We keep getting asked for a plain 42U four-post open frame rack, no doors or panels, for small server rooms. It carries shallow 19-inch kit: switches, short servers and battery packs. The buyers are installers who put it together themselves in a prep room, roll it upright through a 2,100 mm high doorway onto a smooth indoor floor, and expect it to stay where it's parked. Plan on 3,000 a year.

The kit follows EIA-310 / IEC 60297: 44.45 mm units, hole rows 465.1 mm apart, 9.5 mm square holes for cage nuts, at least 450 mm clear between the posts. The mounting faces are 400 mm apart front to back, and some customers need to shorten that to 350 mm. It should hold 700 kg standing and roll with 350 kg. Up to three battery packs of 35 kg each need carrying from below, because their ears can't take it. A 200 N shove at the top of a loaded rack mustn't bend anything, and an empty one mustn't fall over at a 10 degree tilt. Everything, including whatever swings round underneath, has to stay inside a 750 x 750 mm floor space. One earth lead must serve all the metalwork.

It ships by ordinary carrier, so the carton can't be longer than 2.2 m, or wider or higher than 400 mm, and the rack should weigh under 50 kg. I want it leaving the factory at 120 euros, all in. We're a sheet-metal shop. I can pay for only one set of tooling for long parts, and we're short of welders, so keep their work small and easy to reach.

# The design

**What the numbers ask for**

I rate the rack at 816 kg (1,800 lb) standing and 400 kg rolling, which leaves a margin over the 700 and 350 kg asked. With about 42 kg of rack, each corner carries 858 x 9.81 / 4 = 2,100 N. Four wheels never share evenly, so I count on three: 286 kg, or 2,800 N each.

The doorway sets the height. Forty-two units take 1,867 mm, which leaves 233 mm for wheels, base and top.

**A rack that fits a 400 mm carton**

| Question | Option | Result |
|---|---|---|
| Frame | Two welded portals | 540 mm wide, too wide for the carton |
| | Posts on one welded base | Base about 592 x 600 mm, too wide |
| | **Two screwed portals on two runners** | Longest piece 1,922 mm; seam welding stays on short pieces |
| Wheels | Under the posts | Empty rack tips at about 9 degrees |
| | **At the runner ends, beyond the posts** | About 16 degrees |
| Wheel size | 75 mm | At least 25 mm taller: 2,108 mm, too high for the door |
| | **50 mm, 70 mm mounted height** | 2,083 mm |
| Post | Plain angle, 2 mm | About 160 MPa under the shove |
| | **Grooved channel, 2 mm** | About 108 MPa |
| | Grooved channel, 3 mm | Adds over 10 kg: about 52 kg, too heavy |

The tipping sum uses an empty centre of mass about 850 mm up. A castor trails 20 mm, so at worst the wheels touch 244 mm from the middle: atan(244/850) = 16 degrees. Under the posts that would be 130 mm.

**One post for four corners**

The post is a 44.5 x 100 mm channel with a groove in its web, 32 mm wide and 22 mm deep over the metal. The wide flange carries the EIA-310 squares. The groove's floor has squares at the same pitch for the support rails, and the short flange stops at 20 mm so that a rail passes it with 2 mm to spare.

The hole pattern is the same from either end, so turning the post over makes the opposite hand. A mirrored pair would need a second set of long tooling, which the brief rules out. At 120 euros a rack I also want to avoid 72,000 brake strokes a year (six bends on 12,000 posts), so the post is roll formed.

The 200 N shove gives 50 N per post. Just above the spigot the moment is 50 x 1,772 = 88,600 N mm; divided by about 820 mm³ through the holes, that is 108 MPa against a yield of 235 MPa. This ignores help from the top corners and the extra moment as the load leans. It also needs both portals to share the shove, though their tops aren't tied to each other: one alone would see 216 MPa. That case has to be worked out with lean before release, and the tops tied together if it fails.

**Getting a post's load and moment into the base**

The post's cut end stands on the bottom beam's deck, so its screws don't carry the weight. A 3 mm hat-section spigot rises 150 mm inside it and straddles the groove. Four screws hold the post, in two rows 88.9 mm apart, and resist its turning.

The bottom beam must be shallow over the runners and can be deep between them: its skirts step from 25 to 55 mm. A 6 mm foot plate boxes in each end and reaches 33.5 mm past that step. The spigot passes through the deck, stands on this plate and is welded to it from below.

**Runners and the change of depth**

Each runner is an upturned 58 x 40 mm channel in 3 mm sheet with 14 mm return lips. Its top has 14 holes at 30 mm pitch. Each foot plate has two pairs of threads, 10 mm apart, so the depth goes from 400 to 350 mm in 10 mm steps. Plain slots would allow any setting, but the installer would have to measure both sides to keep the frame square.

At 350 mm, with one frame moved in 30 mm and the other 20 mm, the wheel can act 164 mm from the post's centre. With three wheels sharing the load: 2,800 x 164 / 3,650 mm³ = 126 MPa. If the rack rocks onto two, each takes 858 x 9.81 / 2 = 4,200 N and the runner sees 189 MPa, still under 235.

**Holding the rack to the floor**

A 3 mm angle bracket, 110 mm wide, is screwed to the outer wall of each runner. Its two screws sit in upright slots, so it rides 12 mm clear of the floor while the rack rolls and is let down where it parks. The ends of the slots then stop the runner after 2 mm of lift.

I size the brackets for an empty rack with a 40 kg unit drawn out, its weight 250 mm in front of the posts, and a 200 N shove at the top. Each bracket must hold (200 x 2,083 + 392 x 206 - 412 x 244) / 244 / 2 = 813 N. Its foot sees 813 x 26.5 / 138 mm³ = 156 MPa. As the foot's edge pries against the floor, each of the four M8 anchors must hold about 900 N.

**Carrying the battery packs**

Three pairs of 1.5 mm angle rails screw into cage nuts in the grooves. Their 56 mm ledges leave 384 mm between tips, so a 450 mm unit rests on 33 mm each side. Slots 70 mm long follow the depth change. The rails also tie the two portals together.

**Pieces, materials and processes**

| Piece | No. | Material | Process and what it asks |
|---|---|---|---|
| Post | 4 | S235, 2 mm | Punched from coil, roll formed; one section throughout |
| Top beam | 2 | DC01, 2 mm | Blanked, folded, mitres welded; corner reliefs |
| Bottom beam | 2 | S235, 2 mm | Same; welds open from below |
| Runner | 2 | S235, 3 mm | Blanked, folded; lips only between the noses; two drawn, tapped collars in one wall |
| Spigot | 4 | S235, 3 mm | Progressive die with drawn, tapped collars |
| Foot plate, castor seat | 4 + 4 | S235, 6 mm | Cropped from strip, tapped after welding |
| Nose cover | 4 | DC01, 1.5 mm | Blanked, folded, riveted; 0.4 mm play a side |
| Support rail | 6 | S235, 1.5 mm | Progressive die |
| Floor bracket | 2 | S235, 3 mm | Blanked, folded |

All the pieces we make get 80 micron black powder after welding, with threads masked. The squares are punched at 9.6 mm and finish at 9.44 mm.

**Bought parts and the earth path**

The castors are specified at 433 kg standing and 225 kg rolling each, so that two can bear a rack at its 50 kg limit: (816 + 50) / 2 and (400 + 50) / 2. Castors for 400 and 160 kg would do only while three wheels share. The front pair have side-pedal brakes. A common 50 kg castor of this size would be overloaded.

All 68 frame screws are the same M6 x 12 with a captive toothed washer. The washer cuts through the coat on one piece and the thread runs in bare metal, or a bonding cage nut, on the other. Every screwed joint therefore bonds, and one M6 stud on the rear left post takes the earth lead. Weld nuts in the post tops avoid loose nuts.

**Order of assembly**

1. In the factory: weld spigots and foot plates to the bottom beams, seats to the runners, and nuts and stud to the posts. Rivet the covers, then coat.
2. Screw the castors under the runners, braked pair in front, and the floor brackets to their outer walls, raised.
3. Lay the bottom beams across at the chosen depth and screw from below.
4. Drop the posts over the spigots and screw them.
5. Fit the top beams, then cage nuts and rails.
6. Square up, tighten, and load from the bottom.
7. Roll the rack to its place with no more than 350 kg aboard, let the floor brackets down, tighten them and bolt them to the floor, connect the earth, then load the rest.

**Check against the brief**

| Target | Verdict |
|---|---|
| 42 units clear | Met: 1,873 mm from deck to top beam; the highest unit clears the beam by about 0.8 mm |
| EIA-310 faces | Met: rows 465.1 mm, squares 9.44 mm coated, opening 451 mm; foot play can widen rows and opening by up to 1.2 mm, within the standard's 1.6 mm for the rows |
| Depth 400 to 350 mm | Met, in 10 mm steps |
| 700 kg standing | To be tested; sums pass at 816 kg with three wheels sharing |
| 350 kg rolling | To be tested: about 195 kg a wheel if the rack rocks onto two, 130 kg on three, against the 225 kg specified; such castors have still to be found at 70 mm mounted height |
| Stays parked | Two brakes until the runners are bolted down; to be tested |
| Three 35 kg packs | Three rail pairs; to be tested |
| 200 N shove | About 108 MPa if both portals share it, 216 MPa on one, before lean; to be worked out with lean, then tested |
| Empty at 10 degrees | Met: about 16 degrees |
| 2,100 mm doorway | Met as drawn: 2,083 mm, with castors still to be found at 70 mm mounted height |
| 750 x 750 mm floor | Met: about 692 x 645 mm, over the floor brackets and with castors and pedals swung to their worst |
| Under 50 kg | Met: about 42 kg |
| Carton | Pieces fit: 1,922 mm longest, and 205 mm across a bottom beam with its spigots |
| One earth lead | To be tested for continuity, floor brackets included |
| 120 euros | Not costed, which must be done before release; served by one post section, one frame screw and short welded pieces, but the stronger castors and floor brackets add to it |
| Little welding, easy to reach | Not shown: the seams are all on short pieces, but 16 mitred corners, four spigots, four foot plates and four castor seats a rack, and the 12 nuts and one stud on its posts, still have to be timed |

Limits of this design, which the buyer hasn't agreed to yet:

- On its wheels alone, the rack is easily tipped. About 65 N at shoulder height overturns the empty rack, so it must be loaded from the bottom, and a heavy unit lifted off rather than left drawn out. The floor brackets must be bolted down as soon as the rack is parked; this adds cost and means drilling the customer's floor, and the installer has to choose anchors that hold 900 N each in it. Until it is bolted down, a second person must steady the rack whenever it is rolled or loaded. I need the buyer's answer on the drilling and the second person; if it is no, the base needs outriggers. To hold the case that the brackets are sized for, they must reach about 740 mm forward of the rack's middle, so the 750 mm floor space would have to grow.
- Fully loaded and tilted 10 degrees, the bare posts would yield. They rely on equipment screwed across them, and how far that braces them is still to be calculated; if it isn't enough, the frame needs braces of its own.
- The loaded rack must not be rolled over a kerb.
- It needs a flat floor. If it rocks on two diagonal wheels, each carries about 430 kg at the full rating, only just within the castors' 433 kg. Castors of that rating will cost more, and still have to be found at 70 mm mounted height.
- Changing the depth means unloading first.
- The rails have no side guides, and clear a full-height unit below by only 0.2 mm as drawn, less than the 0.3 mm that they can settle in their slots. The unit on them rides 0.9 mm high, while neighbours stand only 0.8 mm apart, so a full-height one needs a lower unit or a gap above it. This stays open until the buyer gives the packs' heights; if they fill their units, the ledges must be redesigned.

The castors in the model that follows are drawn to the specification, not from a maker's part. Please don't release the rack for sale until castors that meet it have been found, the cost and the shove on one portal have been worked out, and the floor brackets have been tested with a heavy unit drawn out.

design.py (build123d, millimetres) builds the pieces and their assembly, and ends with product, the parts list, where each made piece names the folder of its shop programs. Its other words: bodies: what moves as one, the first standing still; joins: how the copies of a body hold; joints: a tree, each at 0 in the pose drawn; holds_by: the pair that keeps a setting, or hand, or load; rolls: how it runs on the floor; order: each copy with the way it comes from, and how far; show: about six seconds of the product at work; set: formed after fitting; along: threaded on before the wire is fixed; carries: the load of its use; yearly: how many are made in a year; spec: the ratings, loads, sizes and flows of such a product.

FILE: design.py
"""42U four-post open frame rack: two portal frames on two wheeled runners, tied by six support rails."""
from math import cos, radians, sin, tan

from build123d import *


HEIGHT, FRAME_W, DEPTH, BASE_L = 2083, 540, 400, 600
T, LIGHT_T = 2, 1.5  # sheet of posts and beams; of rails and covers. Every bend has an inside radius of one thickness
HEAVY_T, THICK_T = 3, 6  # runners, spigots and floor brackets; castor seats and foot plates
M6, CLEAR = 6, 6.6  # thread and its clearance hole
PLAY = 0.4  # a side, between folded edges and between pieces that nest
RATED_KG, ROLLING_KG = 816, 400

# EIA-310 rack 19; the squares are punched 0.1 over, and finish within 0.1 of 9.5 under the coat
U, HOLE_IN_U, ROWS_APART, SQUARE, OPENING = 44.45, 15.875, 465.1, 9.6, 451

# castor
CASTOR_H, WHEEL_D, WHEEL_W, TRAIL, RACE_D = 70, 50, 28, 20, 42
PLATE_W, PLATE_L, PLATE_HOLES, CASTOR_T, AXLE_D, KINGPIN_D = 46, 70, (30, 54), 3, 10, 12
FORK_W, CROWN_Z = WHEEL_W + 2 * CASTOR_T + 2, -12
PEDAL_L, PEDAL_REACH, PEDAL_SWING = 70, 45, 25  # its treads stand out beside the runner
AXLE_Z = WHEEL_D / 2 - CASTOR_H

# runner
RUNNER_W, RUNNER_H, RUNNER_X, RUNNER_FLAT = 58, 40, 267, 480
RUNNER_LIP = 14  # turned in under each wall, between the noses
NOSE_H, NOSE_L, NOSE_ANGLE = 44, 72, 30  # the walls of a nose stand on its castor seat
DEPTH_PITCH, DEPTH_HOLES, SIDE_HOLE, SIDE_HOLE_DROP = 30, 14, 10, 21
CASTOR_Y = (BASE_L - NOSE_L) / 2  # the middle of the castor and of its seat
RUNNER_TOP = CASTOR_H + THICK_T + NOSE_H

# floor bracket: drawn raised, as the rack rolls. Let down, it stands on the floor and its slots end 2 above the screws
BRACKET_L, BRACKET_W, BRACKET_H, BRACKET_LIFT = 110, 50, 112, 12
BRACKET_TAP, BRACKET_SLOT_L = 45, 22  # its screws, either side of the runner's middle, take the place of two side holes
BRACKET_SLOT_Z = RUNNER_TOP - SIDE_HOLE_DROP - BRACKET_LIFT / 2
ANCHOR_HOLE, ANCHOR_OUT, ANCHORS_APART = 9, 28, 60  # for M8 anchors
BRACKET_TAPS = [(side * BRACKET_TAP, -SIDE_HOLE_DROP) for side in (-1, 1)]
SIDE_HOLES = [x for x in [(i - (DEPTH_HOLES - 1) / 2) * DEPTH_PITCH for i in range(DEPTH_HOLES)] if abs(x) != BRACKET_TAP]

# nose cover
COVER_RUN, EAR_H, EAR_TIP = 58, 19, 26
RIVET_D, RIVET_HOLE, RIVET_UP, RIVET_DEEP = 4.8, 4.9, 10, 11.5  # up the slope from the cover's middle, and under its face

# bottom beam
BEAM_L, BEAM_W, BEAM_H, BEVEL, SKIRT_H = 570, 130, 25, 10, 55
SKIRT_L = 2 * RUNNER_X - RUNNER_W - 3  # hangs between the runners
FOOT_W, FOOT_L = 80, 125  # reaches in past the step, to where the skirts are deep
FOOT_HOLES, FOOT_SHIFT = 3 * DEPTH_PITCH, 10  # a second pair of holes gives depths of 400 to 350 in steps of 10
FOOT_X = BEAM_L / 2 - T - FOOT_W / 2
SPIGOT_H, SPIGOT_W, SPIGOT_PLAY = 150, 90, 0.7
TANG_W, TANG_L, TANG_PLAY = 60, BEAM_H - THICK_T, 0.3  # the spigot's end passes through the deck and stands on the foot plate
TONGUE_D, TONGUE_L = 16, 3  # its crown and walls go on into a window of the plate, and are welded there from below
COLLAR_H = 1.8  # of the drawn and tapped collars in spigots and runners
DECK = RUNNER_TOP + BEAM_H

# top beam
CAP_RISE, CAP_ANGLE, CAP_WALL, CAP_LIP = 15, 40, 46, 12

# post
POST_L, POST_D, POST_U = HEIGHT - DECK - CAP_RISE - 1, 100, 43  # the top beam rests on it at the stated height, and leaves 42 units clear
FLANGE, LIP, GROOVE_W, GROOVE_D = (FRAME_W - OPENING) / 2, 20, 32, 22
SQUARE_IN, ROUND_IN, NOTCH_D = (FRAME_W - ROWS_APART) / 2, 12.5, 3
SLOT_L, SLOT_W, SLOTS_APART = 10, 7, 64
TICK_IN, TICK_L, TICK_W, TICK_DEEP = 22, 7, 1, 0.2  # stamped between the units
UNITS = [(i - (POST_U - 1) / 2) * U for i in range(POST_U)]  # the middle of each unit, from the post's middle
LEVELS = [z + k * HOLE_IN_U for z in UNITS for k in (-1, 0, 1)]
TICKS = [z + U / 2 for z in UNITS[:-1]]
CAP_SCREWS = [(ROUND_IN, LEVELS[-1]), (21.5, POST_L / 2 - 36)]  # in from the web, up from the middle
SPARE_HOLES = [(14, POST_L / 2 - 65), (14, POST_L / 2 - 120)]
WELD_NUT_HOLE = 8  # at both ends, as one section serves every corner
EARTH_AT = (14, 90)  # the earth stud: in from the web, above the deck
FLANGE_HOLES = [(-x, end * z, d) for holes, d in ((CAP_SCREWS, WELD_NUT_HOLE), (SPARE_HOLES, CLEAR)) for x, z in holes for end in (-1, 1)]
LIP_HOLES = [(-ROUND_IN, z, CLEAR if z in LEVELS[1:-1] else WELD_NUT_HOLE) for z in LEVELS]
FOOT_LEVELS = [POST_L / 2 + z for z in UNITS[:3]]  # above the deck; the first and last are screwed
FRAME_Y, POST_Z = (DEPTH - POST_D) / 2, DECK + POST_L / 2

# support rail: short enough to pass between the equipment's cage nuts at a depth of 350
RAIL_L, RAIL_H, RAIL_W, RAIL_CLIP, RAIL_CORNER = 334, 34, 56, 10, 3
LEDGE_DROP = 0.2  # of its underside below a unit's boundary: gear in the unit beneath stops 0.4 short of that
RAIL_SLOT_L, RAIL_SLOT_Y, RAIL_SLOT_Z = 70, 124, U / 2 + LEDGE_DROP
LEDGE_SLOT_L, LEDGE_SLOT_IN, LEDGE_SLOT_Y = 25, 18, 133
RAIL_UNITS = (9, 20, 31)

# centre lines of the folded sections
POST_LINE = [(-FLANGE, (T - POST_D) / 2), (-T / 2, (T - POST_D) / 2), (-T / 2, (T - GROOVE_W) / 2), (T / 2 - GROOVE_D, (T - GROOVE_W) / 2),
             (T / 2 - GROOVE_D, (GROOVE_W - T) / 2), (-T / 2, (GROOVE_W - T) / 2), (-T / 2, (POST_D - T) / 2), (-LIP, (POST_D - T) / 2)]
RAIL_LINE = [(-RAIL_W, LIGHT_T / 2), (-LIGHT_T / 2, LIGHT_T / 2), (-LIGHT_T / 2, RAIL_H)]
BRACKET_LINE = [(BRACKET_W, HEAVY_T / 2), (HEAVY_T / 2, HEAVY_T / 2), (HEAVY_T / 2, BRACKET_H)]
HAT_WALL, HAT_CROWN = GROOVE_W / 2 + SPIGOT_PLAY + HEAVY_T / 2, GROOVE_D - T + SPIGOT_PLAY + HEAVY_T / 2
SPIGOT_LINE = [(-SPIGOT_W / 2, HEAVY_T / 2), (-HAT_WALL, HEAVY_T / 2), (-HAT_WALL, HAT_CROWN),
               (HAT_WALL, HAT_CROWN), (HAT_WALL, HEAVY_T / 2), (SPIGOT_W / 2, HEAVY_T / 2)]
TANG_LINE = [(-TANG_W / 2, HEAVY_T / 2), *SPIGOT_LINE[1:-1], (TANG_W / 2, HEAVY_T / 2)]
TONGUE_EDGE = HAT_CROWN + HEAVY_T / 2 - TONGUE_D
TONGUE_LINE = [(-HAT_WALL, TONGUE_EDGE), *SPIGOT_LINE[2:-2], (HAT_WALL, TONGUE_EDGE)]
WINDOW = (TONGUE_D + HEAVY_T, 2 * HAT_WALL + HEAVY_T + 4 * TANG_PLAY, HEAVY_T)  # its sides and corner radius
WINDOW_X = FRAME_W / 2 - T - TONGUE_EDGE - TONGUE_D - 2 * TANG_PLAY + WINDOW[0] / 2 - FOOT_X
FOOT_TAPS = [(RUNNER_X - FOOT_X, side * FOOT_HOLES / 2 - shift) for side in (-1, 1) for shift in (0, FOOT_SHIFT)]
SPIGOT_TAPS = [(side * SLOTS_APART / 2, z) for z in FOOT_LEVELS[::2] for side in (-1, 1)]
SPIGOT_PLACES = [Pos(sx * (FRAME_W / 2 - T), 0) * Rot(0, 0, 90 * sx) for sx in (-1, 1)]  # on the bottom beam


def setback(angle, t=T):
    """From the sharp outside corner of a bend to where its radius starts."""
    return 2 * t * tan(radians(angle / 2))


def mitred(half, angle, rise):
    """A sloping panel that widens from `half` until it meets its neighbour in a mitre."""
    length = rise / sin(radians(angle)) - setback(angle) - setback(90 - angle)
    half += T * sin(radians(angle)) - PLAY
    return [(half, 0), (half + length * cos(radians(angle)), length)]


# Folded pieces: half the sizes of the flat top, then for its sides and its ends a row of flanges.
# A flange is (angle, half its outline), the outline as (along the bend, out from the bend).
# The mitres of both beams are welded shut and dressed; they are drawn as folded, without the bead
CAP_INSET = CAP_RISE / tan(radians(CAP_ANGLE)) + setback(CAP_ANGLE)
CAP_TOP = (FRAME_W / 2 + T - CAP_INSET, POST_D / 2 + PLAY + T - CAP_INSET)
SHOULDER = mitred(CAP_TOP[0], CAP_ANGLE, CAP_RISE)
CAP_HALF, CAP_WALL_L = SHOULDER[1][0], CAP_WALL - setback(90 - CAP_ANGLE)
CAP_SIDES = [(CAP_ANGLE, SHOULDER), (90 - CAP_ANGLE, [(CAP_HALF, 0), (CAP_HALF, CAP_WALL_L)]),
             (90, [(OPENING / 2 - 1, 0), (OPENING / 2 - 1, CAP_LIP - setback(90))])]
CAP_ENDS = [(CAP_ANGLE, mitred(CAP_TOP[1], CAP_ANGLE, CAP_RISE))]

BEAM_TOP = (BEAM_L / 2 - BEVEL - setback(45), BEAM_W / 2 - BEVEL - setback(45))
SIDE_BEVEL, END_BEVEL = mitred(BEAM_TOP[0], 45, BEVEL), mitred(BEAM_TOP[1], 45, BEVEL)
STEP_L, SKIRT_DROP = BEAM_H - BEVEL - setback(45), SKIRT_H - BEVEL - setback(45)
BEAM_SIDES = [(45, SIDE_BEVEL), (45, [(SIDE_BEVEL[1][0], 0), (BEAM_L / 2, T), (BEAM_L / 2, STEP_L), (SKIRT_L / 2, STEP_L), (SKIRT_L / 2, SKIRT_DROP)])]
BEAM_ENDS = [(45, END_BEVEL), (45, [(END_BEVEL[1][0], 0), (END_BEVEL[1][0], STEP_L)])]

SIDE_SETBACK, NOSE_RUN, NOSE_SLOPE = setback(90, HEAVY_T), (BASE_L - RUNNER_FLAT) / 2, tan(radians(NOSE_ANGLE))
RUNNER_PLAN = (RUNNER_FLAT / 2, RUNNER_W / 2 - SIDE_SETBACK)
LIP_HALF = BASE_L / 2 - NOSE_L - (NOSE_H - RUNNER_H + SIDE_SETBACK)
RUNNER_WALL = [(RUNNER_FLAT / 2 + (SIDE_SETBACK - HEAVY_T) / NOSE_SLOPE, SIDE_SETBACK), (BASE_L / 2, HEAVY_T + NOSE_RUN * NOSE_SLOPE),
               (BASE_L / 2, NOSE_H), (BASE_L / 2 - NOSE_L, NOSE_H), (LIP_HALF, RUNNER_H - SIDE_SETBACK)]  # along, and down from the top
RUNNER_SIDES = [(90, [(x, drop - SIDE_SETBACK) for x, drop in RUNNER_WALL]), (90, [(LIP_HALF, 0), (LIP_HALF, RUNNER_LIP - SIDE_SETBACK)])]

COVER_DROP, EAR_SETBACK, TIP_SETBACK = HEAVY_T + NOSE_RUN / 2 * NOSE_SLOPE, setback(90, LIGHT_T), setback(90 - NOSE_ANGLE, LIGHT_T)
COVER_PLACE = Pos((BASE_L - NOSE_RUN) / 2, 0, -COVER_DROP) * Rot(0, NOSE_ANGLE, 0)  # on the runner
RIVET_AT = (COVER_PLACE * Pos(-RIVET_UP, 0, -RIVET_DEEP)).position
COVER_TOP = (COVER_RUN / 2 / cos(radians(NOSE_ANGLE)) - TIP_SETBACK, RUNNER_W / 2 - HEAVY_T - PLAY - EAR_SETBACK)
COVER_SIDES = [(90, [(COVER_TOP[0], 0), (EAR_TIP / 2, EAR_H - EAR_SETBACK)])]
COVER_ENDS = [(90 - NOSE_ANGLE, [(COVER_TOP[1], 0), (COVER_TOP[1], NOSE_H - COVER_DROP - COVER_RUN / 2 * NOSE_SLOPE - TIP_SETBACK)])]


def section(line, t, plane=Plane.XY):
    """The sketch of a strip of sheet that is folded along a centre line."""
    with BuildSketch(plane) as strip:
        with BuildLine():
            FilletPolyline(*line, radius=1.5 * t)
        trace(line_width=t)
    return strip.sketch


def flanges(root, half, row, t):
    """Folds a row of flanges down from an edge, 2 x half long, that lies on the x axis of `root`."""
    for angle, outline in row:
        half = min(half, outline[0][0])
        with BuildSketch(root * Pos(0, 0, -t / 2) * Rot(90, 0, 0)) as edge:
            Rectangle(2 * half, t)
        revolve(edge.sketch, Axis((root * Pos(0, 0, -2 * t)).position, -Plane(root).x_dir), angle)
        root *= Pos(0, 0, -2 * t) * Rot(-angle, 0, 0) * Pos(0, 0, 2 * t)
        with BuildSketch(root) as panel:
            Polygon(*outline, *[(-x, y) for x, y in outline[::-1]], align=None)
        extrude(panel.sketch, -t)
        half, length = outline[-1]
        root *= Pos(0, length)


def folded(top, sides, ends, t=T):
    """A flat top, its face on z = 0 and its length along x, with flanges on its sides and ends."""
    with BuildPart() as sheet:
        Box(2 * top[0], 2 * top[1], t, align=(Align.CENTER, Align.CENTER, Align.MAX))
        for turn in (0, 180):
            flanges(Rot(0, 0, turn) * Pos(0, top[1]), top[0], sides, t)
            flanges(Rot(0, 0, turn + 90) * Pos(0, top[0]), top[1], ends, t)
    return sheet.part


def make_post():
    """Alike at both ends: turned over, it serves every corner, and then gets its weld nuts at the top. The web's outer face lies on x = 0."""
    with BuildPart() as post:
        extrude(section(POST_LINE, T, Plane.XY.offset(-POST_L / 2)), POST_L)
        with BuildSketch(mode=Mode.PRIVATE) as squares:  # EIA-310 holes for cage nuts; a notch marks the middle of each unit
            with Locations(*[(0, z) for z in LEVELS]):
                Rectangle(SQUARE, SQUARE)
            with Locations(*[(SQUARE / 2, z) for z in UNITS]):
                Circle(NOTCH_D / 2)
        with BuildSketch(Plane.XZ.offset(POST_D / 2)):  # mounting flange
            with Locations((-SQUARE_IN, 0)):
                add(squares.sketch)
            for x, z, d in FLANGE_HOLES:
                with Locations((x, z)):
                    Circle(d / 2)
        extrude(amount=-T, mode=Mode.SUBTRACT)
        with BuildSketch(Plane.XZ.offset(POST_D / 2)):
            with Locations(*[(-TICK_IN, z) for z in TICKS]):
                Rectangle(TICK_L, TICK_W)
        extrude(amount=-TICK_DEEP, mode=Mode.SUBTRACT)
        with BuildSketch(Plane.YZ.offset(-GROOVE_D)):  # floor of the groove
            add(squares.sketch)
        extrude(amount=T, mode=Mode.SUBTRACT)
        with BuildSketch(Plane.YZ):  # web
            with GridLocations(SLOTS_APART, U, 2, POST_U):
                SlotOverall(SLOT_L, SLOT_W)
        extrude(amount=-T, mode=Mode.SUBTRACT)
        with BuildSketch(Plane.XZ.offset(-POST_D / 2)):  # lip
            for d in (CLEAR, WELD_NUT_HOLE):
                with Locations(*[(x, z) for x, z, size in LIP_HOLES if size == d]):
                    Circle(d / 2)
        extrude(amount=T, mode=Mode.SUBTRACT)
    return post.part


def make_top_beam():
    with BuildPart() as beam:
        add(folded(CAP_TOP, CAP_SIDES, CAP_ENDS))
        for reach, screws in ((POST_D, CAP_SCREWS), (-POST_D, CAP_SCREWS[:1])):  # outward wall, inward wall
            with BuildSketch(Plane.XZ):
                with Locations(*[(end * (FRAME_W / 2 - x), POST_Z + z - HEIGHT) for x, z in screws for end in (-1, 1)]):
                    Circle(CLEAR / 2)
            extrude(amount=reach, mode=Mode.SUBTRACT)
    return beam.part


def tang_slots():
    """The slots in a deck for its two spigots. Their inner edges keep the opening between the posts; the play lies outward."""
    with BuildSketch() as slots:
        with Locations(*[place * Pos(0, -TANG_PLAY) for place in SPIGOT_PLACES]):
            add(section(TANG_LINE, HEAVY_T))
        offset(amount=TANG_PLAY)
    return slots.sketch


def make_bottom_beam():
    with BuildPart() as beam:
        add(folded(BEAM_TOP, BEAM_SIDES, BEAM_ENDS))
        extrude(tang_slots(), T, dir=(0, 0, -1), mode=Mode.SUBTRACT)
    return beam.part


def make_runner():
    with BuildPart() as runner:
        add(folded(RUNNER_PLAN, RUNNER_SIDES, [], HEAVY_T))
        with GridLocations(DEPTH_PITCH, 0, DEPTH_HOLES, 1):  # these set the depth
            Hole(CLEAR / 2, HEAVY_T)
        with BuildSketch(Plane.XZ):
            with Locations(*[(x, -SIDE_HOLE_DROP) for x in SIDE_HOLES]):
                Circle(SIDE_HOLE / 2)
            with Locations((-RIVET_AT.X, RIVET_AT.Z), (RIVET_AT.X, RIVET_AT.Z)):
                Circle(RIVET_HOLE / 2)
        extrude(amount=RUNNER_W, both=True, mode=Mode.SUBTRACT)
        with BuildSketch(Plane.XZ.offset(RUNNER_W / 2 - HEAVY_T)), Locations(*BRACKET_TAPS):  # collars in the outer wall, for the floor bracket
            Circle((M6 + HEAVY_T) / 2)
        extrude(amount=-COLLAR_H)
        with BuildSketch(Plane.XZ.offset(RUNNER_W / 2)), Locations(*BRACKET_TAPS):
            Circle(M6 / 2)
        extrude(amount=-HEAVY_T - COLLAR_H, mode=Mode.SUBTRACT)
    return runner.part


def make_nose_cover():
    """Closes a runner's nose. Its ears are riveted to the walls, and the flange at its +x end stands on the castor seat."""
    with BuildPart() as cover:
        add(folded(COVER_TOP, COVER_SIDES, COVER_ENDS, LIGHT_T))
        with BuildSketch(Plane.XZ), Locations((-RIVET_UP, -RIVET_DEEP)):
            Circle(RIVET_HOLE / 2)
        extrude(amount=RUNNER_W, both=True, mode=Mode.SUBTRACT)
    return cover.part


def make_spigot():
    """Rises from the foot plate through the deck into a post, its feet against the web and its crown over the groove."""
    with BuildPart() as spigot:
        extrude(section(SPIGOT_LINE, HEAVY_T), SPIGOT_H)
        extrude(section(TANG_LINE, HEAVY_T), TANG_L, dir=(0, 0, -1))
        extrude(section(TONGUE_LINE, HEAVY_T), TANG_L + TONGUE_L, dir=(0, 0, -1))
        with BuildSketch(Plane.XZ.offset(-HEAVY_T)), Locations(*SPIGOT_TAPS):  # collars
            Circle((M6 + HEAVY_T) / 2)
        extrude(amount=-COLLAR_H)
        with BuildSketch(Plane.XZ):
            with Locations(*SPIGOT_TAPS):
                Circle(M6 / 2)
            with Locations(*[(0, z) for z in FOOT_LEVELS], *[(side * SLOTS_APART / 2, FOOT_LEVELS[1]) for side in (-1, 1)]):
                SlotOverall(SLOT_L, SLOT_W)
        extrude(amount=-2 * GROOVE_D, mode=Mode.SUBTRACT)
    return spigot.part


def make_foot_plate():
    """Boxes in the end of a bottom beam from below, lies on a runner and takes the screws that set the depth."""
    with BuildPart() as foot:
        with BuildSketch():
            Rectangle(FOOT_W, FOOT_L)
            with Locations((WINDOW_X, 0)):
                RectangleRounded(*WINDOW, mode=Mode.SUBTRACT)
        extrude(amount=THICK_T / 2, both=True)
        with Locations(*FOOT_TAPS):
            Hole(M6 / 2)
    return foot.part


def make_castor_seat():
    """The floor of a runner's nose, tapped for the castor."""
    with BuildPart() as seat:
        Box(RUNNER_W, NOSE_L, THICK_T)
        with GridLocations(*PLATE_HOLES, 2, 2):
            Hole(M6 / 2)
    return seat.part


def make_support_rail():
    with BuildPart() as rail:
        extrude(section(RAIL_LINE, LIGHT_T, Plane.XZ), RAIL_L / 2, both=True)
        chamfer(rail.edges().filter_by(Axis.Z).group_by(Axis.X)[0], RAIL_CLIP)
        fillet(rail.edges().filter_by(Axis.X).group_by(Axis.Z)[-1], RAIL_CORNER)
        with BuildSketch(Plane.YZ):
            with Locations((0, RAIL_SLOT_Z)), GridLocations(2 * RAIL_SLOT_Y, 0, 2, 1):
                SlotOverall(RAIL_SLOT_L, CLEAR)
        extrude(amount=-LIGHT_T, mode=Mode.SUBTRACT)
        with BuildSketch():
            with Locations((-LEDGE_SLOT_IN, 0)), GridLocations(0, 2 * LEDGE_SLOT_Y, 1, 2):
                SlotOverall(LEDGE_SLOT_L, SLOT_W, rotation=90)
        extrude(amount=LIGHT_T, mode=Mode.SUBTRACT)
    return rail.part

def make_floor_bracket():
    """Its leg lies on a runner's outer wall, at x = 0, and its foot takes two floor anchors."""
    with BuildPart() as bracket:
        extrude(section(BRACKET_LINE, HEAVY_T, Plane.XZ), BRACKET_L / 2, both=True)
        chamfer(bracket.edges().filter_by(Axis.Z).group_by(Axis.X)[-1], RAIL_CLIP)
        fillet(bracket.edges().filter_by(Axis.X).group_by(Axis.Z)[-1], RAIL_CORNER)
        with BuildSketch(Plane.YZ):
            with Locations((0, BRACKET_SLOT_Z)), GridLocations(2 * BRACKET_TAP, 0, 2, 1):
                SlotOverall(BRACKET_SLOT_L, CLEAR, rotation=90)
        extrude(amount=HEAVY_T, mode=Mode.SUBTRACT)
        with BuildSketch():
            with Locations((ANCHOR_OUT, 0)), GridLocations(0, ANCHORS_APART, 1, 2):
                Circle(ANCHOR_HOLE / 2)
        extrude(amount=HEAVY_T, mode=Mode.SUBTRACT)
    return bracket.part


# Bought parts
UP, DOWN = (Align.CENTER, Align.CENTER, Align.MIN), (Align.CENTER, Align.CENTER, Align.MAX)
AXLE = Plane.YZ.shift_origin((0, -TRAIL, AXLE_Z))
SCREW_L, HEAD_H, CAPTIVE_T = 12, 4, 1.2
STUD_L, STUD_FLANGE_T = 16, 1
TOOTHED, PLAIN = (11, 0.7), (12, 1.6)  # washers DIN 6798 A and ISO 7089
HEX_NUT, WELD_NUT = (10, 5.2), (11, 5, 0.75)  # ISO 4032 and DIN 929


def make_castor_plate():
    with BuildPart() as plate:
        with BuildSketch():
            RectangleRounded(PLATE_W, PLATE_L, 5)
            with GridLocations(*PLATE_HOLES, 2, 2):
                Circle(CLEAR / 2, mode=Mode.SUBTRACT)
        extrude(amount=-CASTOR_T)
        with Locations((0, 0, -CASTOR_T)):  # upper ball race
            Cone(RACE_D / 2 - 1, RACE_D / 2 - 4, 4, align=DOWN)
        Cylinder(KINGPIN_D / 2, CASTOR_T - CROWN_Z + 0.1, align=DOWN)
        with Locations((0, 0, CROWN_Z - CASTOR_T - 0.1)):  # lower ball race
            Cylinder(WHEEL_W / 2, 3, align=DOWN)
    return plate.part


def make_castor_fork():
    with BuildPart() as fork:
        with BuildSketch(Plane.YZ):  # legs
            with Locations((-TRAIL, AXLE_Z)):
                Circle(AXLE_D)
            with Locations((0, CROWN_Z - 3)):
                Rectangle(RACE_D - 4, 6)
            make_hull()
        extrude(amount=FORK_W / 2, both=True)
        with Locations((0, 0, CROWN_Z - CASTOR_T)):
            Box(FORK_W - 2 * CASTOR_T, 2 * WHEEL_D, WHEEL_D, align=DOWN, mode=Mode.SUBTRACT)
        with Locations((0, 0, CROWN_Z)):  # crown
            Cylinder(RACE_D / 2 + 1, CASTOR_T, align=DOWN)
            Cone(RACE_D / 2 + 1, RACE_D / 2 - 1, -CROWN_Z - CASTOR_T - 4.1, align=UP)
        Hole(KINGPIN_D / 2 + 0.1)
        with Locations(AXLE * Pos(0, 0, -FORK_W / 2)):  # riveted axle, with room for the pedal
            Cylinder(AXLE_D / 2, FORK_W + T + 0.2, align=UP)
            with Locations((0, 0, -1), (0, 0, FORK_W + T + 1.2)):
                Cylinder(AXLE_D / 2 + 2, 2)
    return fork.part


def make_castor_wheel():
    with BuildPart() as wheel:
        with Locations(AXLE):
            Cylinder(WHEEL_D / 2, WHEEL_W)
        fillet(wheel.edges().filter_by(GeomType.CIRCLE), 3)
        with Locations(AXLE):
            with Locations((0, 0, -WHEEL_W / 2), (0, 0, WHEEL_W / 2)):
                Cylinder(WHEEL_D / 2 - 7, 4, mode=Mode.SUBTRACT)
            Cylinder(AXLE_D, FORK_W - 2 * CASTOR_T - 0.4)
            Hole(AXLE_D / 2 + 0.1)
    return wheel.part

def make_castor_pedal():
    """A rocker on the axle. Trodden down, it squeezes the fork onto the hub."""
    root = FORK_W / 2 + 0.1
    with BuildPart() as pedal:
        with BuildSketch(AXLE.offset(root)):
            Circle(10)
            with Locations((0, 9)):
                Rectangle(PEDAL_L, T)
            make_hull()
            Circle(AXLE_D / 2 + 0.1, mode=Mode.SUBTRACT)
        extrude(amount=T)
        with BuildSketch(Plane(AXLE.origin + (0, 0, 10))) as treads:  # two tapered wings
            Polygon((root, PEDAL_L / 2), (root, 8), (PEDAL_REACH, PEDAL_L / 2 - 14), (PEDAL_REACH, PEDAL_L / 2), align=None)
            fillet(treads.vertices().group_by(Axis.X)[-1], 4)
            mirror(about=Plane.XZ)
        extrude(amount=-T)
    return pedal.part


def make_screw():  # M6 x 12; its captive washer is drawn without teeth
    with BuildPart() as screw:
        with BuildSketch(Plane.XY.offset(CAPTIVE_T)):
            RegularPolygon(5, 6, major_radius=False)
        extrude(amount=HEAD_H)
        with Locations((0, 0, CAPTIVE_T + HEAD_H)):
            Box(6.5, 1.2, 3, align=DOWN, mode=Mode.SUBTRACT)
            Box(1.2, 6.5, 3, align=DOWN, mode=Mode.SUBTRACT)
        Cylinder(6.5, CAPTIVE_T, align=UP)
        Cylinder(M6 / 2, SCREW_L - CAPTIVE_T, align=DOWN)
    return screw.part


def make_stud():  # ISO 13918 PT M6 x 16
    with BuildPart() as stud:
        Cylinder(7.5 / 2, STUD_FLANGE_T, align=UP)
        Cylinder(M6 / 2, STUD_L, align=UP)
    return stud.part


def make_nut(across_flats, height, pilot=0):  # M6
    with BuildPart() as nut:
        with BuildSketch():
            RegularPolygon(across_flats / 2, 6, major_radius=False, rotation=30)
        extrude(amount=height)
        if pilot:
            Cylinder(WELD_NUT_HOLE / 2 - 0.05, pilot, align=DOWN)
        Hole(M6 / 2)
    return nut.part


def make_washer(outside, thickness):  # M6
    with BuildPart() as washer:
        Cylinder(outside / 2, thickness, align=UP)
        Hole(3.2)
    return washer.part


def make_cage_nut():  # M6, for an EIA-310 square hole; its floating nut and spring cage are one solid here
    with BuildPart() as nut:
        Box(12, 13, 5.5, align=UP)
        chamfer(nut.edges().group_by(Axis.Z)[-1], 1)
        Hole(M6 / 2)
        with BuildSketch(Plane.XZ):  # two hooked wings
            Polygon((4.2, 0), (4.2, -T - 1.2), (4.6, -T - 1.2), (5.3, -T - 0.3), (5.3, -T), (4.7, -T), (4.7, 0), align=None)
            mirror(about=Plane.YZ)
        extrude(amount=3, both=True)
    return nut.part


def make_rivet():  # ISO 15979 4.8 x 10, as set
    grip = HEAVY_T + PLAY + LIGHT_T
    with BuildPart() as rivet:
        Cylinder(10.1 / 2, 2, align=UP)
        fillet(rivet.edges().sort_by(Axis.Z)[-1], 1.5)
        Cylinder(RIVET_D / 2, grip, align=DOWN)
        with Locations((0, 0, -grip)):
            Cone(2.5, 3.5, RIVET_D, align=DOWN)
        with Locations((0, 0, 2)):
            Hole(1.5, 1.4)
    return rivet.part


def facing(x, y, z, way, x_dir=None):
    """The place of a fastener whose head looks that way."""
    return Plane((x, y, z), x_dir=x_dir, z_dir=way).location


# Corners in the order front left, front right, rear left, rear right
CORNERS = [(sx, sy) for sy in (-1, 1) for sx in (-1, 1)]
POST_TURNS = [Rot(0, 180, 0), Rot(0, 0, 0), Rot(0, 0, 180), Rot(180, 0, 0)]
CASTORS = [Pos(sx * RUNNER_X, sy * CASTOR_Y, CASTOR_H) for sx, sy in CORNERS]
RAIL_LEVELS = [POST_Z + UNITS[i] for i in RAIL_UNITS]
RAIL_X = FRAME_W / 2 - GROOVE_D
EARTH = facing(EARTH_AT[0] - FRAME_W / 2, DEPTH / 2, DECK + EARTH_AT[1], (0, 1, 0))  # behind the rear left post
CAP_FIXINGS = [(sx * (FRAME_W / 2 - x), sy * FRAME_Y, POST_Z + z, sy * face)  # x, the frame's y, z, the way that the wall looks
               for sx, sy in CORNERS for face, screws in ((1, CAP_SCREWS), (-1, CAP_SCREWS[:1])) for x, z in screws]

if __name__ == "__main__":
    post, top_beam, bottom_beam, runner, cover = make_post(), make_top_beam(), make_bottom_beam(), make_runner(), make_nose_cover()
    spigot, foot_plate, seat, rail, bracket = make_spigot(), make_foot_plate(), make_castor_seat(), make_support_rail(), make_floor_bracket()
    plate, fork, wheel, pedal = make_castor_plate(), make_castor_fork(), make_castor_wheel(), make_castor_pedal()
    screw, rivet, cage_nut, weld_nut = make_screw(), make_rivet(), make_cage_nut(), make_nut(*WELD_NUT)
    stud, plain_washer, toothed_washer, earth_nut = make_stud(), make_washer(*PLAIN), make_washer(*TOOTHED), make_nut(*HEX_NUT)
    assembly = Compound(children=[
        *[Pos(sx * RUNNER_X, 0, RUNNER_TOP) * Rot(0, 0, 90 * sx) * runner for sx in (-1, 1)],  # Runner
        *[place * Pos(0, 0, THICK_T / 2) * seat for place in CASTORS],  # Castor seat
        *[Pos(sx * RUNNER_X, 0, RUNNER_TOP) * Rot(0, 0, 90 * sy) * COVER_PLACE * cover for sx, sy in CORNERS],  # Nose cover
        *[Pos(0, sy * FRAME_Y, DECK) * bottom_beam for sy in (-1, 1)],  # Bottom beam
        *[Pos(sx * FOOT_X, sy * FRAME_Y, RUNNER_TOP + THICK_T / 2) * Rot(0, 90 - 90 * sx, 0) * foot_plate for sx, sy in CORNERS],  # Foot plate
        *[Pos(0, sy * FRAME_Y, DECK) * place * spigot for sy in (-1, 1) for place in SPIGOT_PLACES],  # Spigot
        *[Pos(sx * FRAME_W / 2, sy * FRAME_Y, POST_Z) * turn * post for (sx, sy), turn in zip(CORNERS, POST_TURNS)],  # Post
        *[Pos(0, sy * FRAME_Y, HEIGHT) * Rot(0, 0, 90 + 90 * sy) * top_beam for sy in (-1, 1)],  # Top beam
        *[Pos(sx * RAIL_X, 0, z - RAIL_SLOT_Z) * Rot(0, 0, 90 - 90 * sx) * rail for sx in (-1, 1) for z in RAIL_LEVELS],  # Support rail
        *[Pos(sx * (RUNNER_X + RUNNER_W / 2), 0, BRACKET_LIFT) * Rot(0, 0, 90 - 90 * sx) * bracket for sx in (-1, 1)],  # Floor bracket
        *[place * plate for place in CASTORS],  # Castor plate
        *[place * fork for place in CASTORS],  # Castor fork
        *[place * wheel for place in CASTORS],  # Castor wheel
        *[place * pedal for place in CASTORS[:2]],  # Brake pedal
        *[facing(sx * RUNNER_X + side * RUNNER_W / 2, sy * RIVET_AT.X, RUNNER_TOP + RIVET_AT.Z, (side, 0, 0)) * rivet for sx, sy in CORNERS for side in (-1, 1)],  # Rivet
        *[place * hole * Pos(0, 0, -CASTOR_T) * Rot(180, 0, 0) * screw for place in CASTORS for hole in GridLocations(*PLATE_HOLES, 2, 2)],  # Castor screw
        *[facing(sx * RUNNER_X, sy * FRAME_Y + side * FOOT_HOLES / 2, RUNNER_TOP - HEAVY_T, (0, 0, -1)) * screw for sx, sy in CORNERS for side in (-1, 1)],  # Runner screw
        *[facing(sx * FRAME_W / 2, sy * FRAME_Y + y, DECK + z, (sx, 0, 0)) * screw for sx, sy in CORNERS for y, z in SPIGOT_TAPS],  # Foot screw
        *[facing(x, y + way * (POST_D / 2 + PLAY + T), z, (0, way, 0)) * screw for x, y, z, way in CAP_FIXINGS],  # Top screw
        *[facing(x, y + way * (POST_D / 2 - T), z, (0, -way, 0), (1, 0, 0)) * weld_nut for x, y, z, way in CAP_FIXINGS],  # Weld nut
        *[facing(sx * (RAIL_X + T), sy * FRAME_Y, z, (sx, 0, 0), (0, 1, 0)) * cage_nut for sx, sy in CORNERS for z in RAIL_LEVELS],  # Cage nut
        *[facing(sx * (RAIL_X - LIGHT_T), sy * FRAME_Y, z, (-sx, 0, 0)) * screw for sx, sy in CORNERS for z in RAIL_LEVELS],  # Rail screw
        *[facing(sx * (RUNNER_X + RUNNER_W / 2 + HEAVY_T), y, RUNNER_TOP - SIDE_HOLE_DROP, (sx, 0, 0)) * screw for sx in (-1, 1) for y in (-BRACKET_TAP, BRACKET_TAP)],  # Bracket screw
        EARTH * stud,  # Earth stud-1
        EARTH * Pos(0, 0, STUD_FLANGE_T) * plain_washer,  # Earth washer-1
        EARTH * Pos(0, 0, STUD_FLANGE_T + PLAIN[1]) * toothed_washer,  # Toothed washer-1
        EARTH * Pos(0, 0, STUD_FLANGE_T + PLAIN[1] + TOOTHED[1]) * earth_nut,  # Earth nut-1
    ])


def copies(name, last, first=1):
    return [f"{name}-{i}" for i in range(first, last + 1)]


def share(name, each, corner):
    """The copies that belong to one corner (0 to 3), or to one frame or side (0, 1)."""
    return copies(name, each * (corner + 1), each * corner + 1)


def made(folder, material="mild steel S235"):  # sheet to 3 mm is cold rolled
    return {"folder": folder, "material": material, "finish": "#1c1c1e paint"}  # black powder coat


def thread(top, bottom, male=False):
    return [{"male": male, "d": M6, "pitch": 1, "from": [0, 0, top], "to": [0, 0, bottom]}]


# A low heavy-duty castor: two of them bear the rated load, at rest and rolling, if the rack rocks. The light kind of this size (50 kg) won't do
CASTOR = {"bought": "heavy-duty swivel castor, 50 x 28 glass-filled nylon on a roller bearing, 3 mm fork, hardened races, plate 70 x 46, "
                    "side brake on the front pair, at least 225 kg rolling, 433 kg static", "material": "zinc steel", "finish": "zinc steel"}
# Its washer locks it and cuts through the coat, and its thread runs in bare metal: each screw bonds the two pieces that it joins
SCREW = {"bought": "hexagon screw M6 x 12, cross recess, with captive toothed washer 13, class 8.8, black zinc plated", "material": "steel, class 8.8",
         "finish": "blackened steel", "grams": 5.5, "threads": thread(0, CAPTIVE_T - SCREW_L, male=True)}

product = {
    "name": "42U four-post open frame rack",
    "yearly": 3000,
    "pieces": {
        "Post": made("post"), "Top beam": made("top_beam", "steel DC01"), "Bottom beam": made("bottom_beam"), "Runner": made("runner"),
        "Spigot": made("spigot"), "Foot plate": made("foot_plate"), "Castor seat": made("castor_seat"),
        "Nose cover": made("nose_cover", "steel DC01"), "Support rail": made("support_rail"),
        "Floor bracket": made("floor_bracket"),
        "Castor plate": {**CASTOR, "grams": 130}, "Castor fork": {**CASTOR, "grams": 150}, "Brake pedal": {**CASTOR, "grams": 30},
        "Castor wheel": {**CASTOR, "material": "PA6-GF30", "finish": "black plastic", "grams": 80},
        "Castor screw": SCREW, "Runner screw": SCREW, "Foot screw": SCREW, "Top screw": SCREW, "Rail screw": SCREW, "Bracket screw": SCREW,
        "Weld nut": {"bought": "hexagon weld nut M6, unplated, DIN 929", "material": "mild steel", "finish": "#1c1c1e paint", "grams": 3.2, "threads": thread(5, -0.75)},
        "Cage nut": {"bought": "bonding cage nut M6, toothed clip for 9.5 square holes in 1.7 to 2.7 sheet, zinc plated", "material": "spring steel",
                     "finish": "blackened steel", "grams": 4, "threads": thread(5.5, 0)},
        "Rivet": {"bought": "steel blind rivet 4.8 x 10, dome, zinc steel, grip 4 to 6", "material": "mild steel", "finish": "#1c1c1e paint", "grams": 2.1, "set": True},
        # the earth terminal: the lug of the site's earth lead goes between the two washers
        "Earth stud": {"bought": "weld stud M6 x 16, ISO 13918 PT, steel 4.8, copper plated", "material": "mild steel S235", "finish": "copper plated steel",
                       "grams": 3, "threads": thread(2, STUD_L, male=True)},
        "Toothed washer": {"bought": "toothed lock washer M6, DIN 6798 A, zinc plated", "material": "spring steel", "finish": "zinc steel", "grams": 0.4},
        "Earth washer": {"bought": "ISO7089 M6", "finish": "zinc steel"}, "Earth nut": {"bought": "ISO4032 M6", "finish": "zinc steel"},
    },
    "bodies": {"frame": ["Runner-1"],
               **{f"fork {i}": [f"Castor fork-{i}"] for i in (1, 2, 3, 4)},
               **{f"wheel {i}": [f"Castor wheel-{i}"] for i in (1, 2, 3, 4)},
               **{f"pedal {i}": [f"Brake pedal-{i}"] for i in (1, 2)}},
    "joins": [*[[f"{name}-{c + 1}", f"Bottom beam-{c // 2 + 1}", "weld"] for name in ("Spigot", "Foot plate") for c in range(4)],  # MIG from below, the plate along all three skirts and ground flush
              *[[f"Foot plate-{c + 1}", f"Spigot-{c + 1}", "weld"] for c in range(4)],  # MIG fillet of 3 round the tongue, in the window
              *[[f"Castor seat-{c + 1}", f"Runner-{c % 2 + 1}", "weld"] for c in range(4)],  # MIG along both outer seams, ground flush
              *[[nut, f"Post-{c + 1}", "weld"] for c in range(4) for nut in share("Weld nut", 3, c)],  # projection welds
              ["Earth stud-1", "Post-3", "weld"],  # stud weld
              *[[rivet, f"Nose cover-{c + 1}", "stake"] for c in range(4) for rivet in share("Rivet", 2, c)],  # pulled blind rivets through runner and cover
              *[[nut, f"Post-{c + 1}", "snap"] for c in range(4) for nut in share("Cage nut", 3, c)]],
    "joints": [*[{"name": f"swivel {i}", "type": "hinge", "on": "frame", "moves": f"fork {i}", "at": place.position, "axis": [0, 0, 1]}
                 for i, place in enumerate(CASTORS, 1)],
               *[{"name": f"wheel {i}", "type": "hinge", "on": f"fork {i}", "moves": f"wheel {i}", "at": place.position + AXLE.origin, "axis": [1, 0, 0]}
                 for i, place in enumerate(CASTORS, 1)],
               *[{"name": f"brake {i}", "type": "hinge", "on": f"fork {i}", "moves": f"pedal {i}", "at": place.position + AXLE.origin, "axis": [1, 0, 0],
                  "range": [0, PEDAL_SWING], "holds_by": [f"Brake pedal-{i}", f"Castor fork-{i}"]} for i, place in enumerate(CASTORS[:2], 1)]],
    "rolls": {"along": [0, 1, 0], "wheels": [[f"wheel {i}", f"Castor wheel-{i}"] for i in (1, 2, 3, 4)]},
    "order": [  # the factory welds, rivets and coats runners, bottom beams and posts before any screw goes in; one sequence here
        {"put": copies("Runner", 2)},
        {"put": copies("Castor seat", 4), "from": [0, 0, -1], "travel": 30},
        *[{"put": share("Nose cover", 2, end), "from": [0, sy, 0], "travel": 80} for end, sy in enumerate((-1, 1))],
        {"put": copies("Rivet", 8)[::2], "from": [-1, 0, 0], "travel": 20},
        {"put": copies("Rivet", 8)[1::2], "from": [1, 0, 0], "travel": 20},
        *[{"put": [f"{name}-{i}" for name in ("Castor plate", "Castor fork", "Castor wheel", "Brake pedal")[:4 if i < 3 else 3]], "from": [0, 0, -1], "travel": 30} for i in (1, 2, 3, 4)],
        *[{"put": [f"Castor screw-{i}" for i in range(first, 17, 4)], "path": [[0, 0, -11], [60 * side, 0, 0]]} for first, side in enumerate((-1, -1, 1, 1), 1)],
        *[{"put": [f"Floor bracket-{side + 1}"], "from": [sx, 0, 0], "travel": 30} for side, sx in enumerate((-1, 1))],
        *[{"put": share("Bracket screw", 2, side), "from": [sx, 0, 0], "travel": 20} for side, sx in enumerate((-1, 1))],
        *[step for f in (0, 1) for step in (
            {"group": f"base {f + 1}", "steps": [{"put": [f"Bottom beam-{f + 1}"]},
                                                 {"put": share("Spigot", 2, f), "from": [0, 0, 1], "travel": 30},
                                                 {"put": share("Foot plate", 2, f), "from": [0, 0, -1], "travel": 60}]},
            {"put": [f"@base {f + 1}"], "from": [0, 0, 1], "travel": 60})],
        {"put": copies("Runner screw", 8), "from": [0, 0, -1], "travel": 60},
        *[step for c, (sx, sy) in enumerate(CORNERS) for step in (
            {"group": f"post {c + 1}", "steps": [{"put": [f"Post-{c + 1}"]},
                                                 {"put": share("Weld nut", 3, c)[:2], "path": [[0, -5 * sy, 0], [0, 0, 60]]},
                                                 {"put": share("Weld nut", 3, c)[2:], "path": [[0, 5 * sy, 0], [0, 0, 60]]},
                                                 *[{"put": ["Earth stud-1"], "from": [0, 1, 0], "travel": 30}] * (c == 2)]},
            {"put": [f"@post {c + 1}"], "from": [0, 0, 1], "travel": SPIGOT_H + 10})],
        *[{"put": share("Foot screw", 4, c), "from": [sx, 0, 0], "travel": 20} for c, (sx, sy) in enumerate(CORNERS)],
        {"put": copies("Top beam", 2), "from": [0, 0, 1], "travel": 70},
        *[{"put": [f"Top screw-{i}"], "from": [0, way, 0], "travel": 40} for i, (x, y, z, way) in enumerate(CAP_FIXINGS, 1)],
        *[{"put": share("Cage nut", 3, c), "from": [sx, 0, 0], "travel": 30} for c, (sx, sy) in enumerate(CORNERS)],
        *[{"put": share("Support rail", 3, side), "from": [-sx, 0, 0], "travel": 60} for side, sx in enumerate((-1, 1))],
        *[{"put": share("Rail screw", 3, c), "from": [-sx, 0, 0], "travel": 100} for c, (sx, sy) in enumerate(CORNERS)],
        *[{"put": [name], "from": [0, 1, 0], "travel": 30} for name in ("Earth washer-1", "Toothed washer-1", "Earth nut-1")],
    ],
    "show": [{"move": {"roll": 400}, "seconds": 2},
             {"move": {f"swivel {i}": 180 for i in (1, 2, 3, 4)}, "seconds": 1.5},
             {"move": {f"swivel {i}": 360 for i in (1, 2, 3, 4)}, "seconds": 1.5},
             {"move": {"brake 1": PEDAL_SWING, "brake 2": PEDAL_SWING}, "seconds": 1}],
    "carries": [{"on": copies("Post", 4), "newtons": round(RATED_KG * 9.81)},  # it hangs all along the posts' holes
                {"on": ["Support rail-2", "Support rail-5"], "newtons": 400}],  # one unit of 40 kg
    "spec": {"size": [2 * (RUNNER_X + BRACKET_W) + RUNNER_W, BASE_L, HEIGHT], "rated_kg": RATED_KG, "rolling_kg": ROLLING_KG, "mates": [["Post-1", "rack 19 posts"]]},
}
